Subject: Vacuum wafer blade for our transfer robot

Hello,

We build a robot that moves bare 200 mm silicon wafers between cassettes and an aligner. We need its hand: a flat vacuum blade that slides under one wafer, lifts it and holds it during the move. We expect to order 200 a year.

A wafer weighs 53 g and is 0.725 mm thick. The cassettes have the standard 6.35 mm pitch. The part that goes under a wafer needs at least 1 mm of air above and below as it enters. At the aligner the wafer is set down on a fixed round chuck, 30 mm across, under the wafer's centre. The blade must lower past the chuck and withdraw.

The arm accelerates at up to 1.2 g sideways or 3 g lifting, but not both at once. At rest with a wafer on it, the blade's tip may sag 0.3 mm. Please keep the blade within 230 mm long, 80 mm wide and 100 g.

Our wrist adapter lies against the wafer side of the blade. From the blade's rear edge and centre line, three M3 screws sit 7.8 mm forward, at 0 and 31.2 mm to each side. A fourth is on the centre line, 33.3 mm forward. Two vacuum ports sit 7.8 mm forward and 24.25 mm to each side, with O-rings in the adapter. They give 0.5 bar below the room. The wafer's centre is taught at 170 mm forward. Screws, valves and vacuum sensing are ours.

It works in a clean room at room temperature. No bare metal or paint may touch the wafer.

The maker is a general precision firm for metals and plastics. It has moulding, casting, turning, sheet work, milling, printing, grinding and welding, and the usual suppliers of coatings, fasteners, seals and adhesives.

Regards,
Wafer handling group

The designer's answer:

Positions are from the rear edge (y) and the centre line (x). In use the wafer face is up and the cover face is down. Left and right are as seen on the cover face with the tips pointing up.

**1. What the wafer and cassette ask**

- Lifting at 3 g, the wafer presses with 0.053 × 9.81 × 4 = 2.1 N, half on each side.
- Moving sideways at 1.2 g, it needs 0.053 × 9.81 × 1.2 = 0.6 N of grip.
- The gap between wafers is 6.35 − 0.725 = 5.6 mm. With 1 mm of air each side, nothing under the wafer may be thicker than 3.6 mm.
- With its centre at y = 170, the wafer's rear rim lies at y = 70. Anything higher than the wafer plane must end before that.

**2. A fork that straddles the chuck**

A solid paddle would be stiffer, but it would hit the chuck. I use two prongs with a gap of 38.5 mm, which leaves 4.25 mm each side of the chuck. The blade is 70 mm wide, so each prong is 15.75 mm wide beside the chuck.

The slot runs back to y = 71.5. Stopping it at y = 135.5 would add about 5.5 cm³, or 15 g, and take the blade to about 101 g. The right prong stays 25.4 mm wide as far as y = 135.5. The five inner corners have a 10 mm radius.

Beyond y = 182 each prong narrows to a 5 mm fingertip. The tips end at y = 207, so the wafer's centre lies well within its support even with the vacuum off.

**3. Three thicknesses**

- The contact lands, from y = 145 to the tips, are 3.4 mm thick. This leaves 1.1 mm of air each side.
- The middle is 3.0 mm, so its upper face lies 0.4 mm below the wafer.
- The root is 4.0 mm and stands 0.6 mm above the wafer plane. It ends at y = 66.5, which is 3.5 mm behind the rim. A 0.5 mm cove keeps its step from being a notch.

The last 10 mm of each tip is bevelled at 12° on the underside, to clear the next wafer down. That takes off 2.1 mm and leaves about 1.3 mm at the end.

**4. Air inside a 3 mm plate**

A tube under each prong is the simplest passage. A 3 mm tube under the 3.0 mm middle makes 6 mm, more than the whole 5.6 mm gap. A drilled 2 mm hole would be over 150 mm deep with only 0.5 mm of metal above and below, and a long drill wanders.

I mill an open channel in the cover face and close it with a flush cover. The stack in the middle is 0.7 mm of cover, 1.0 mm of channel and 1.3 mm of floor.

One forked channel could feed both prongs, but it needs a junction and a cover with branches. The adapter already has two ports, 48.5 mm apart. Two straight channels at that pitch run from port to prong, use two identical covers and can be leak tested one at a time. Each channel is 3.5 mm wide, with 148.7 mm between its end centres. Its 3.5 mm² section is the narrowest point, since the 2.5 mm inlet has 4.9 mm².

**5. Grip on the wafer**

Each land has a pocket 0.4 mm deep and 16.4 × 4.4 mm at the rim, fed by a 3.5 mm hole. With the countersink round that hole, its area is 69 mm². Two pockets at 0.05 N/mm² pull with 6.9 N.

At an assumed friction of 0.3 that gives 2.1 N sideways. The pockets are centred 7.5 mm behind the wafer's centre, so some grip goes into resisting twist. About 2.0 N is left, or 3.8 g. The bare land round the pocket makes the seal, so no rubber pad takes up height.

**6. Material: stiff, light and not bare metal**

The fork and covers are aluminium 6061-T6 with a 50 µm hard-anodised skin. The wafer touches aluminium oxide.

- **Alumina ceramic** is much stiffer and could be thinner at the same mass. Firing it is outside this maker's trades, and its thin tips would snap where aluminium bends.
- **Titanium** at these sizes weighs 32 × 4.43 = 142 g. Getting below 100 g means about 1 mm less thickness, which leaves 0.3 mm of floor under the channels. Steel is worse.
- **Engineering plastic** at about 4 GPa would let the tips sag by more than 1 mm.

**7. Prong stiffness and strength**

The left prong is the weaker. Half the wafer's weight, 0.26 N, acts 98.5 mm beyond the slot bottom. The section has I ≈ 35 mm⁴, so the prong sags 0.26 × 98.5³ / (3 × 69,000 × 35) = 0.03 mm at the wafer's centre. With the slope out to the tip, the blade's own weight and the flex back to the forward screw, I estimate 0.09 mm at the tip.

Lifting at 3 g puts about 140 N·mm on the prong's root. Even if the cover carries nothing, the section modulus is 16 mm³ and the stress is about 9 MPa. Stiffness governs, not strength.

**8. A cover joint that keeps glue out of the air**

Glue across the full width of the cover would squeeze into the channel. Each cover therefore stops on a hard seat, 0.55 mm wide, all round the channel. Outside the seat is a glue groove 1.0 mm wide and 0.2 mm deep, which sets the bond's thickness. The recess has 0.15 mm clearance a side and a 0.3 mm lead-in, where excess epoxy rises. Vacuum pulls the cover onto its seat, so the bond isn't peeled.

**9. Making 200 a year**

- **Fork body:** laser-cut blank from 5 mm plate, milled from both faces. At this volume a fixture plate pays and a casting die doesn't. The blank is held by scrap behind the root and between the prongs. A reamed dowel hole in each piece of scrap locates the second set-up. The functional faces are then ground, and the body is hard anodised with its bond faces masked.
- **Channel covers:** laser cut from sheet, ground on both faces to the seat depth, and hard anodised with the bond faces masked.
- **Bought:** low-outgassing epoxy, about 110 mm³ a cover. The blade has no cables, hoses or electronics.

**10. Assembly and service**

1. Clean and dry the parts, and try the covers dry.
2. Lay the fork cover face up. Run a metered bead of epoxy along the outer wall of each groove.
3. Lower the covers onto their seats, wipe the seams and cure under a padded flat plate.
4. Lap the cover face until seams and covers are level within 0.02 mm, then the root seat and the lands. Lapping must stay well within the 50 µm skin.
5. Blow through and leak test each channel.
6. At the robot, hold the root against the adapter's O-rings and tighten the four screws evenly through the 3.4 mm holes.

A bonded cover isn't replaceable. A leaking blade is changed whole.

**11. Check against the brief**

| Target | Verdict |
|---|---|
| 230 × 80 mm | Met: 207 × 70 mm |
| 100 g | Met: 32 cm³ × 2.7 = 86 g; the specification carries 91 g |
| 1 mm of air each side | Met as drawn: 1.11 mm at the lands, and 1.02 mm even after 0.09 mm of sag; thickness and flatness limits that keep 1 mm have still to be set |
| 30 mm chuck | Met: 4.25 mm each side |
| Tip sag 0.3 mm at rest | Met by estimate, 0.09 mm; to be tested |
| Hold at 1.2 g sideways | To be tested: 3.8 g if friction is 0.3 |
| Lift at 3 g | Met for strength: about 9 MPa, against 275 MPa at yield and about 97 MPa in fatigue, or roughly half that once anodised |
| Adapter and wafer centre | Met: holes and inlets as given, centre at 170 mm |
| No bare metal or paint on the wafer | Met while the oxide is whole |
| Clean room | To be tested: particles and outgassing |

Weak spots:

- During a 3 g lift the narrow tip dips about 0.36 mm, more than the limit at rest. The brief sets no limit for the lift, but the robot's path must allow for the dip within the 2.2 mm under the blade as it takes a wafer.
- About 47 N at the narrow tip yields the prong (275 MPa × 23 mm³ / 135.5 mm), or about 32 N if the cover carries nothing, so the blade must be handled by its root.
- Only 2.1 mm of metal lies outside each outer screw hole, so those corners need gentle clamping. The torque has to be worked out from the pressure under the screw heads.
- The oxide is softer than solid ceramic and can wear through. Before release, the skin left on the lands after lapping must be measured, and a wear limit and inspection interval set from a rubbing test.
- The epoxy limits the blade to wafers near room temperature.

design.py (build123d, millimetres) builds the pieces and their assembly, and ends with product, the parts list, where each made piece names the folder of its shop programs. Its other words: bodies: what moves as one, the first standing still; joins: how the copies of a body hold; joints: a tree, each at 0 in the pose drawn; order: each copy with the way it comes from, and how far; stands: false if it is held, hung or bolted down; mounted: what a wall, door or bench holds; part_of: the larger machine; in_place: wound, tied or threaded where it sits; carries: the load of its use; yearly: how many are made in a year; spec: the ratings, loads, sizes and flows of such a product; tools: tool points with their payload.

FILE: design.py
"""Vacuum wafer blade: a flat fork with two buried suction channels, each closed by a bonded cover."""

from math import dist, radians, tan

from build123d import *


MATERIAL = "aluminium 6061-T6"
OXIDE_UM = 50

# Outline of the fork: x runs across, y from the rear edge to the tips, and z = 0 is the cover face.
LENGTH = 207
WIDTH = 70
FINGER_W = 5
SHOULDER_Y = 182
PRONG_GAP = 38.5
SIDE_STEP_Y = 135.5  # the right prong narrows here
SLOT_RIGHT_X = 9.6
SLOT_Y = 71.5
HOLLOW_R = 10
CORNER_R = 0.5
EDGE_BREAK = 0.2

# Side profile: a thick root, a relieved middle that clears the wafer, and a contact land on each prong.
ROOT_T = 4.0
MIDDLE_T = 3.0
LAND_T = 3.4  # passes between 200 mm wafers at the SEMI E1 cassette pitch of 6.35 with 1.1 clear a side
ROOT_END_Y = 66.5  # step on the wafer face
LAND_START_Y = 145  # step on the wafer face
STEP_R = 0.5  # cove that keeps the root step from being a notch
BEVEL_L = 10
BEVEL_ANGLE = 12

# Wrist mount: four ISO 273 medium clearance holes for M3, in a T
MOUNT_D = 3.4
MOUNT_PITCH = 31.2
REAR_ROW_Y = 7.8
FRONT_HOLE_Y = 33.3
LEAD_IN = 0.3

# Vacuum passages: inlet in the root, buried channel, suction hole, pocket in the land
CHANNEL_PITCH = 48.5
INLET_D = 2.5  # on the wafer face
SUCTION_D = 3.5  # on the wafer face
SUCTION_Y = 156.5
CHANNEL_W = 3.5
CHANNEL_DEPTH = 1  # below the seat
POCKET_W = 4  # on the wafer face
POCKET_RUN = 12  # between the centres of its ends
POCKET_DEPTH = 0.4

# Covers and their bond: each cover stops flush on a hard seat round its channel.
# The epoxy lies in a groove outside the seat, which dams it off from the channel; what is too much rises through the seam.
COVER_W = 6.3
COVER_T = 0.7
BOND_SIDE = 0.15  # clearance a side in the recess, for a laser-cut edge
GLUE_GROOVE_W = 1  # along the wall of the recess
GLUE_GROOVE_DEPTH = 0.2  # below the seat: the thickness of the bond

CHANNEL_XS = (-CHANNEL_PITCH / 2, CHANNEL_PITCH / 2)
CHANNEL_RUN = SUCTION_Y - REAR_ROW_Y
CHANNEL_MID_Y = REAR_ROW_Y + CHANNEL_RUN / 2
POCKET_MID_Y = SUCTION_Y + POCKET_RUN / 2
RECESS_W = COVER_W + 2 * BOND_SIDE
RECESS_DEPTH = COVER_T
SEAT_W = RECESS_W - 2 * GLUE_GROOVE_W
SUCTION_SINK_D = SUCTION_D + 2 * (POCKET_DEPTH + EDGE_BREAK)
BEVEL_START_Y = LENGTH - BEVEL_L
BEVEL_DROP = BEVEL_L * tan(radians(BEVEL_ANGLE))
MOUNT_HOLES = [(-MOUNT_PITCH, REAR_ROW_Y), (0, REAR_ROW_Y), (MOUNT_PITCH, REAR_ROW_Y), (0, FRONT_HOLE_Y)]
INLETS = [(x, REAR_ROW_Y) for x in CHANNEL_XS]
SUCTION_HOLES = [(x, SUCTION_Y) for x in CHANNEL_XS]
CHANNEL_CENTRES = [(x, CHANNEL_MID_Y) for x in CHANNEL_XS]
POCKET_CENTRES = [(x, POCKET_MID_Y) for x in CHANNEL_XS]


def fork_outline():
    """The blade in plan: a rectangle less three round-cornered notches that open toward the tips."""
    from_rear = (Align.CENTER, Align.MIN)
    with BuildSketch() as plan:
        Rectangle(WIDTH, LENGTH, align=from_rear)
        with Locations((0, SHOULDER_Y)):
            RectangleRounded(WIDTH - 2 * FINGER_W, LENGTH, HOLLOW_R, align=from_rear, mode=Mode.SUBTRACT)
        with Locations((0, SIDE_STEP_Y)):
            RectangleRounded(PRONG_GAP, LENGTH, HOLLOW_R, align=from_rear, mode=Mode.SUBTRACT)
        with Locations((-PRONG_GAP / 2, SLOT_Y)):
            RectangleRounded(PRONG_GAP / 2 + SLOT_RIGHT_X, LENGTH, HOLLOW_R, align=Align.MIN, mode=Mode.SUBTRACT)
        corners = plan.vertices().filter_by(
            lambda v: v.Y < CORNER_R
            or v.Y > LENGTH - CORNER_R
            or abs(v.Y - SHOULDER_Y) < CORNER_R and abs(v.X) < PRONG_GAP / 2 + CORNER_R
            or abs(v.Y - SIDE_STEP_Y) < CORNER_R
        )
        fillet(corners, CORNER_R)  # the sharp outer corners would chip
    return plan.sketch


def glue_groove_outline():
    """The ring between a cover's seat and the wall of its recess."""
    with BuildSketch() as ring:
        SlotCenterToCenter(CHANNEL_RUN, RECESS_W, rotation=90)
        SlotCenterToCenter(CHANNEL_RUN, SEAT_W, rotation=90, mode=Mode.SUBTRACT)
    return ring.sketch


def make_fork_body():
    glue_groove = glue_groove_outline()
    with BuildPart() as fork:
        extrude(fork_outline(), amount=-ROOT_T)

        # Wafer face: the lands, and the relief behind them
        with BuildSketch(Plane.YZ) as relief:
            Polygon(
                (ROOT_END_Y, -ROOT_T), (LENGTH, -ROOT_T), (LENGTH, -LAND_T),
                (LAND_START_Y, -LAND_T), (LAND_START_Y, -MIDDLE_T), (ROOT_END_Y, -MIDDLE_T),
                align=None,
            )
            fillet(relief.vertices().group_by(Axis.Y)[-1].sort_by(Axis.X)[0], STEP_R)
        extrude(amount=WIDTH, both=True, mode=Mode.SUBTRACT)

        # Cover face: a bevel on each fingertip, which clears the next wafer down in a cassette
        with BuildSketch(Plane.YZ):
            Polygon((BEVEL_START_Y, 0), (LENGTH, -BEVEL_DROP), (LENGTH, 0), align=None)
        extrude(amount=WIDTH, both=True, mode=Mode.SUBTRACT)

        # Edges broken all round both faces; the bevel's crease and the feet of the steps stay as they are
        creases = [(BEVEL_START_Y, 0), (ROOT_END_Y + STEP_R, -MIDDLE_T), (LAND_START_Y, -MIDDLE_T)]
        flats = fork.faces().filter_by(GeomType.PLANE).filter_by(lambda f: abs(f.normal_at().Z) > 0.9)
        rim = flats.edges().filter_by(lambda e: all(dist((e.center().Y, e.center().Z), c) > 0.01 for c in creases))
        chamfer(rim, EDGE_BREAK)

        # Cover recesses, with a lead-in
        with BuildSketch():
            with Locations(*CHANNEL_CENTRES):
                SlotCenterToCenter(CHANNEL_RUN, RECESS_W, rotation=90)
        extrude(amount=-RECESS_DEPTH, mode=Mode.SUBTRACT)
        chamfer(fork.edges(Select.LAST).group_by(Axis.Z)[-1], LEAD_IN)

        # Glue grooves round the floors of the recesses, which leave the seats standing
        with BuildSketch(Plane.XY.offset(-RECESS_DEPTH)):
            with Locations(*CHANNEL_CENTRES):
                add(glue_groove)
        extrude(amount=-GLUE_GROOVE_DEPTH, mode=Mode.SUBTRACT)

        # Vacuum channels, sunk into the floors of the recesses
        with BuildSketch(Plane.XY.offset(-RECESS_DEPTH)):
            with Locations(*CHANNEL_CENTRES):
                SlotCenterToCenter(CHANNEL_RUN, CHANNEL_W, rotation=90)
        extrude(amount=-CHANNEL_DEPTH, mode=Mode.SUBTRACT)

        # Suction pockets in the lands
        with BuildSketch(Plane.XY.offset(-LAND_T)):
            with Locations(*POCKET_CENTRES):
                SlotCenterToCenter(POCKET_RUN, POCKET_W, rotation=90)
        extrude(amount=POCKET_DEPTH, mode=Mode.SUBTRACT)
        chamfer(fork.edges(Select.LAST).group_by(Axis.Z)[0], EDGE_BREAK)

        # Suction holes and inlets, which open on the wafer face only; a countersink rings the rear end of each pocket
        with Locations(*[Location((x, y, -LAND_T), (180, 0, 0)) for x, y in SUCTION_HOLES]):
            CounterSinkHole(SUCTION_D / 2, SUCTION_SINK_D / 2, counter_sink_angle=90)
        with Locations(*INLETS):
            Hole(INLET_D / 2)
        chamfer(fork.edges(Select.LAST).group_by(Axis.Z)[0], LEAD_IN)

        # Mounting holes, chamfered on both faces
        with Locations(*MOUNT_HOLES):
            Hole(MOUNT_D / 2)
        chamfer(fork.edges(Select.LAST).filter_by(GeomType.CIRCLE), LEAD_IN)
    return fork.part


def make_channel_cover():
    with BuildPart() as cover:
        with BuildSketch():
            SlotCenterToCenter(CHANNEL_RUN, COVER_W, rotation=90)
        extrude(amount=-COVER_T)
    return cover.part


def make_bond_line():
    """The cured epoxy: it fills the glue groove, rises round the cover and fills the lead-in as a dark seam."""
    with BuildPart() as bond:
        extrude(glue_groove_outline(), amount=-RECESS_DEPTH - GLUE_GROOVE_DEPTH)
        with BuildSketch():
            SlotCenterToCenter(CHANNEL_RUN, RECESS_W + 2 * LEAD_IN, rotation=90)
        extrude(amount=-LEAD_IN, taper=45)
        add(make_channel_cover(), mode=Mode.SUBTRACT)
    return bond.part


if __name__ == "__main__":
    fork_body, channel_cover, bond_line = make_fork_body(), make_channel_cover(), make_bond_line()
    upright = Location((0, 0, 0), (90, 0, 0))
    assembly = Compound(children=[
        upright * fork_body,  # Fork body-1
        *[upright * Location(centre) * bond_line for centre in CHANNEL_CENTRES],  # Bond line
        *[upright * Location(centre) * channel_cover for centre in CHANNEL_CENTRES],  # Channel cover
    ])

# Duty: one 200 mm silicon wafer. The root stands above the lands, so the wafer is picked with its rim clear of the root step.
WAFER_D = 200
WAFER_KG = 0.053
RIM_CLEARANCE = 3.5
WAFER_Y = ROOT_END_Y + RIM_CLEARANCE + WAFER_D / 2
SUCTION_BAR = 0.5  # below the room
# Under the wafer the narrow prong's tip sags 0.09 and the wide one's 0.07, of 0.3 allowed; the first mode lies at 65 Hz.
LIFT_G = 3
WAFER_NEWTONS = round(WAFER_KG * 9.81 * (1 + LIFT_G), 1)
LAND_XS = (-WIDTH / 2 + FINGER_W, WIDTH / 2 - FINGER_W)

# The blade is rigid: it has no axis, drive, cable or board. The robot that it is bolted to moves it,
# and has the adapter with its O-rings, the four screws, the vacuum valve and the pressure switch.
product = {
    "name": "Vacuum wafer blade",
    "yearly": 200,
    "part_of": "wafer transfer robot",
    "stands": False,
    "mounted": ["Fork body-1"],
    "pieces": {
        "Fork body": {"folder": "fork_body", "material": MATERIAL, "finish": "#d6d7be hard anodised"},
        "Channel cover": {"folder": "channel_cover", "material": MATERIAL, "finish": "#cbccb8 hard anodised"},
        "Bond line": {"bought": "low-outgassing epoxy adhesive", "material": "resin", "finish": "#756b50 plastic", "grams": 0.1},
    },
    "bodies": {"blade": ["Fork body-1", "Bond line-1", "Bond line-2", "Channel cover-1", "Channel cover-2"]},
    "joins": [
        ["Bond line-1", "Fork body-1", "glue"],
        ["Bond line-2", "Fork body-1", "glue"],
        ["Channel cover-1", "Bond line-1", "glue"],
        ["Channel cover-2", "Bond line-2", "glue"],
    ],
    "joints": [],
    "order": [
        {"put": ["Fork body-1"]},
        # Metered as a bead along the outer wall of each glue groove, which the cover then squeezes to this shape
        {"put": ["Bond line-1", "Bond line-2"], "in_place": "poured"},
        # Pressed home on their seats and cured under a padded flat plate. The blade is then lapped as one piece:
        # the cover face until seams and covers are level within 0.02, then the root seat and the lands, and each channel is leak tested.
        {"put": ["Channel cover-1", "Channel cover-2"], "from": [0, -1, 0], "travel": 20},
    ],
    "tools": [{"on": "Fork body-1", "at": [0, LAND_T, WAFER_Y], "payload_kg": WAFER_KG}],
    "carries": [{"on": ["Fork body-1"], "newtons": WAFER_NEWTONS, "way": [0, -1, 0]}],
    "spec": {
        "size": [WIDTH, ROOT_T, LENGTH],
        "grams": 91,
        "loads": [{"on": "Fork body-1", "newtons": WAFER_NEWTONS / 2, "way": [0, -1, 0], "at": [x, LAND_T, WAFER_Y]} for x in LAND_XS],
        "flows": [
            {"of": "air", "bar": -SUCTION_BAR, "in": [x, LAND_T - POCKET_DEPTH, SUCTION_Y], "out": [x, ROOT_T - LEAD_IN, REAR_ROW_Y], "bore": CHANNEL_DEPTH}
            for x in CHANNEL_XS
        ],
    },
}
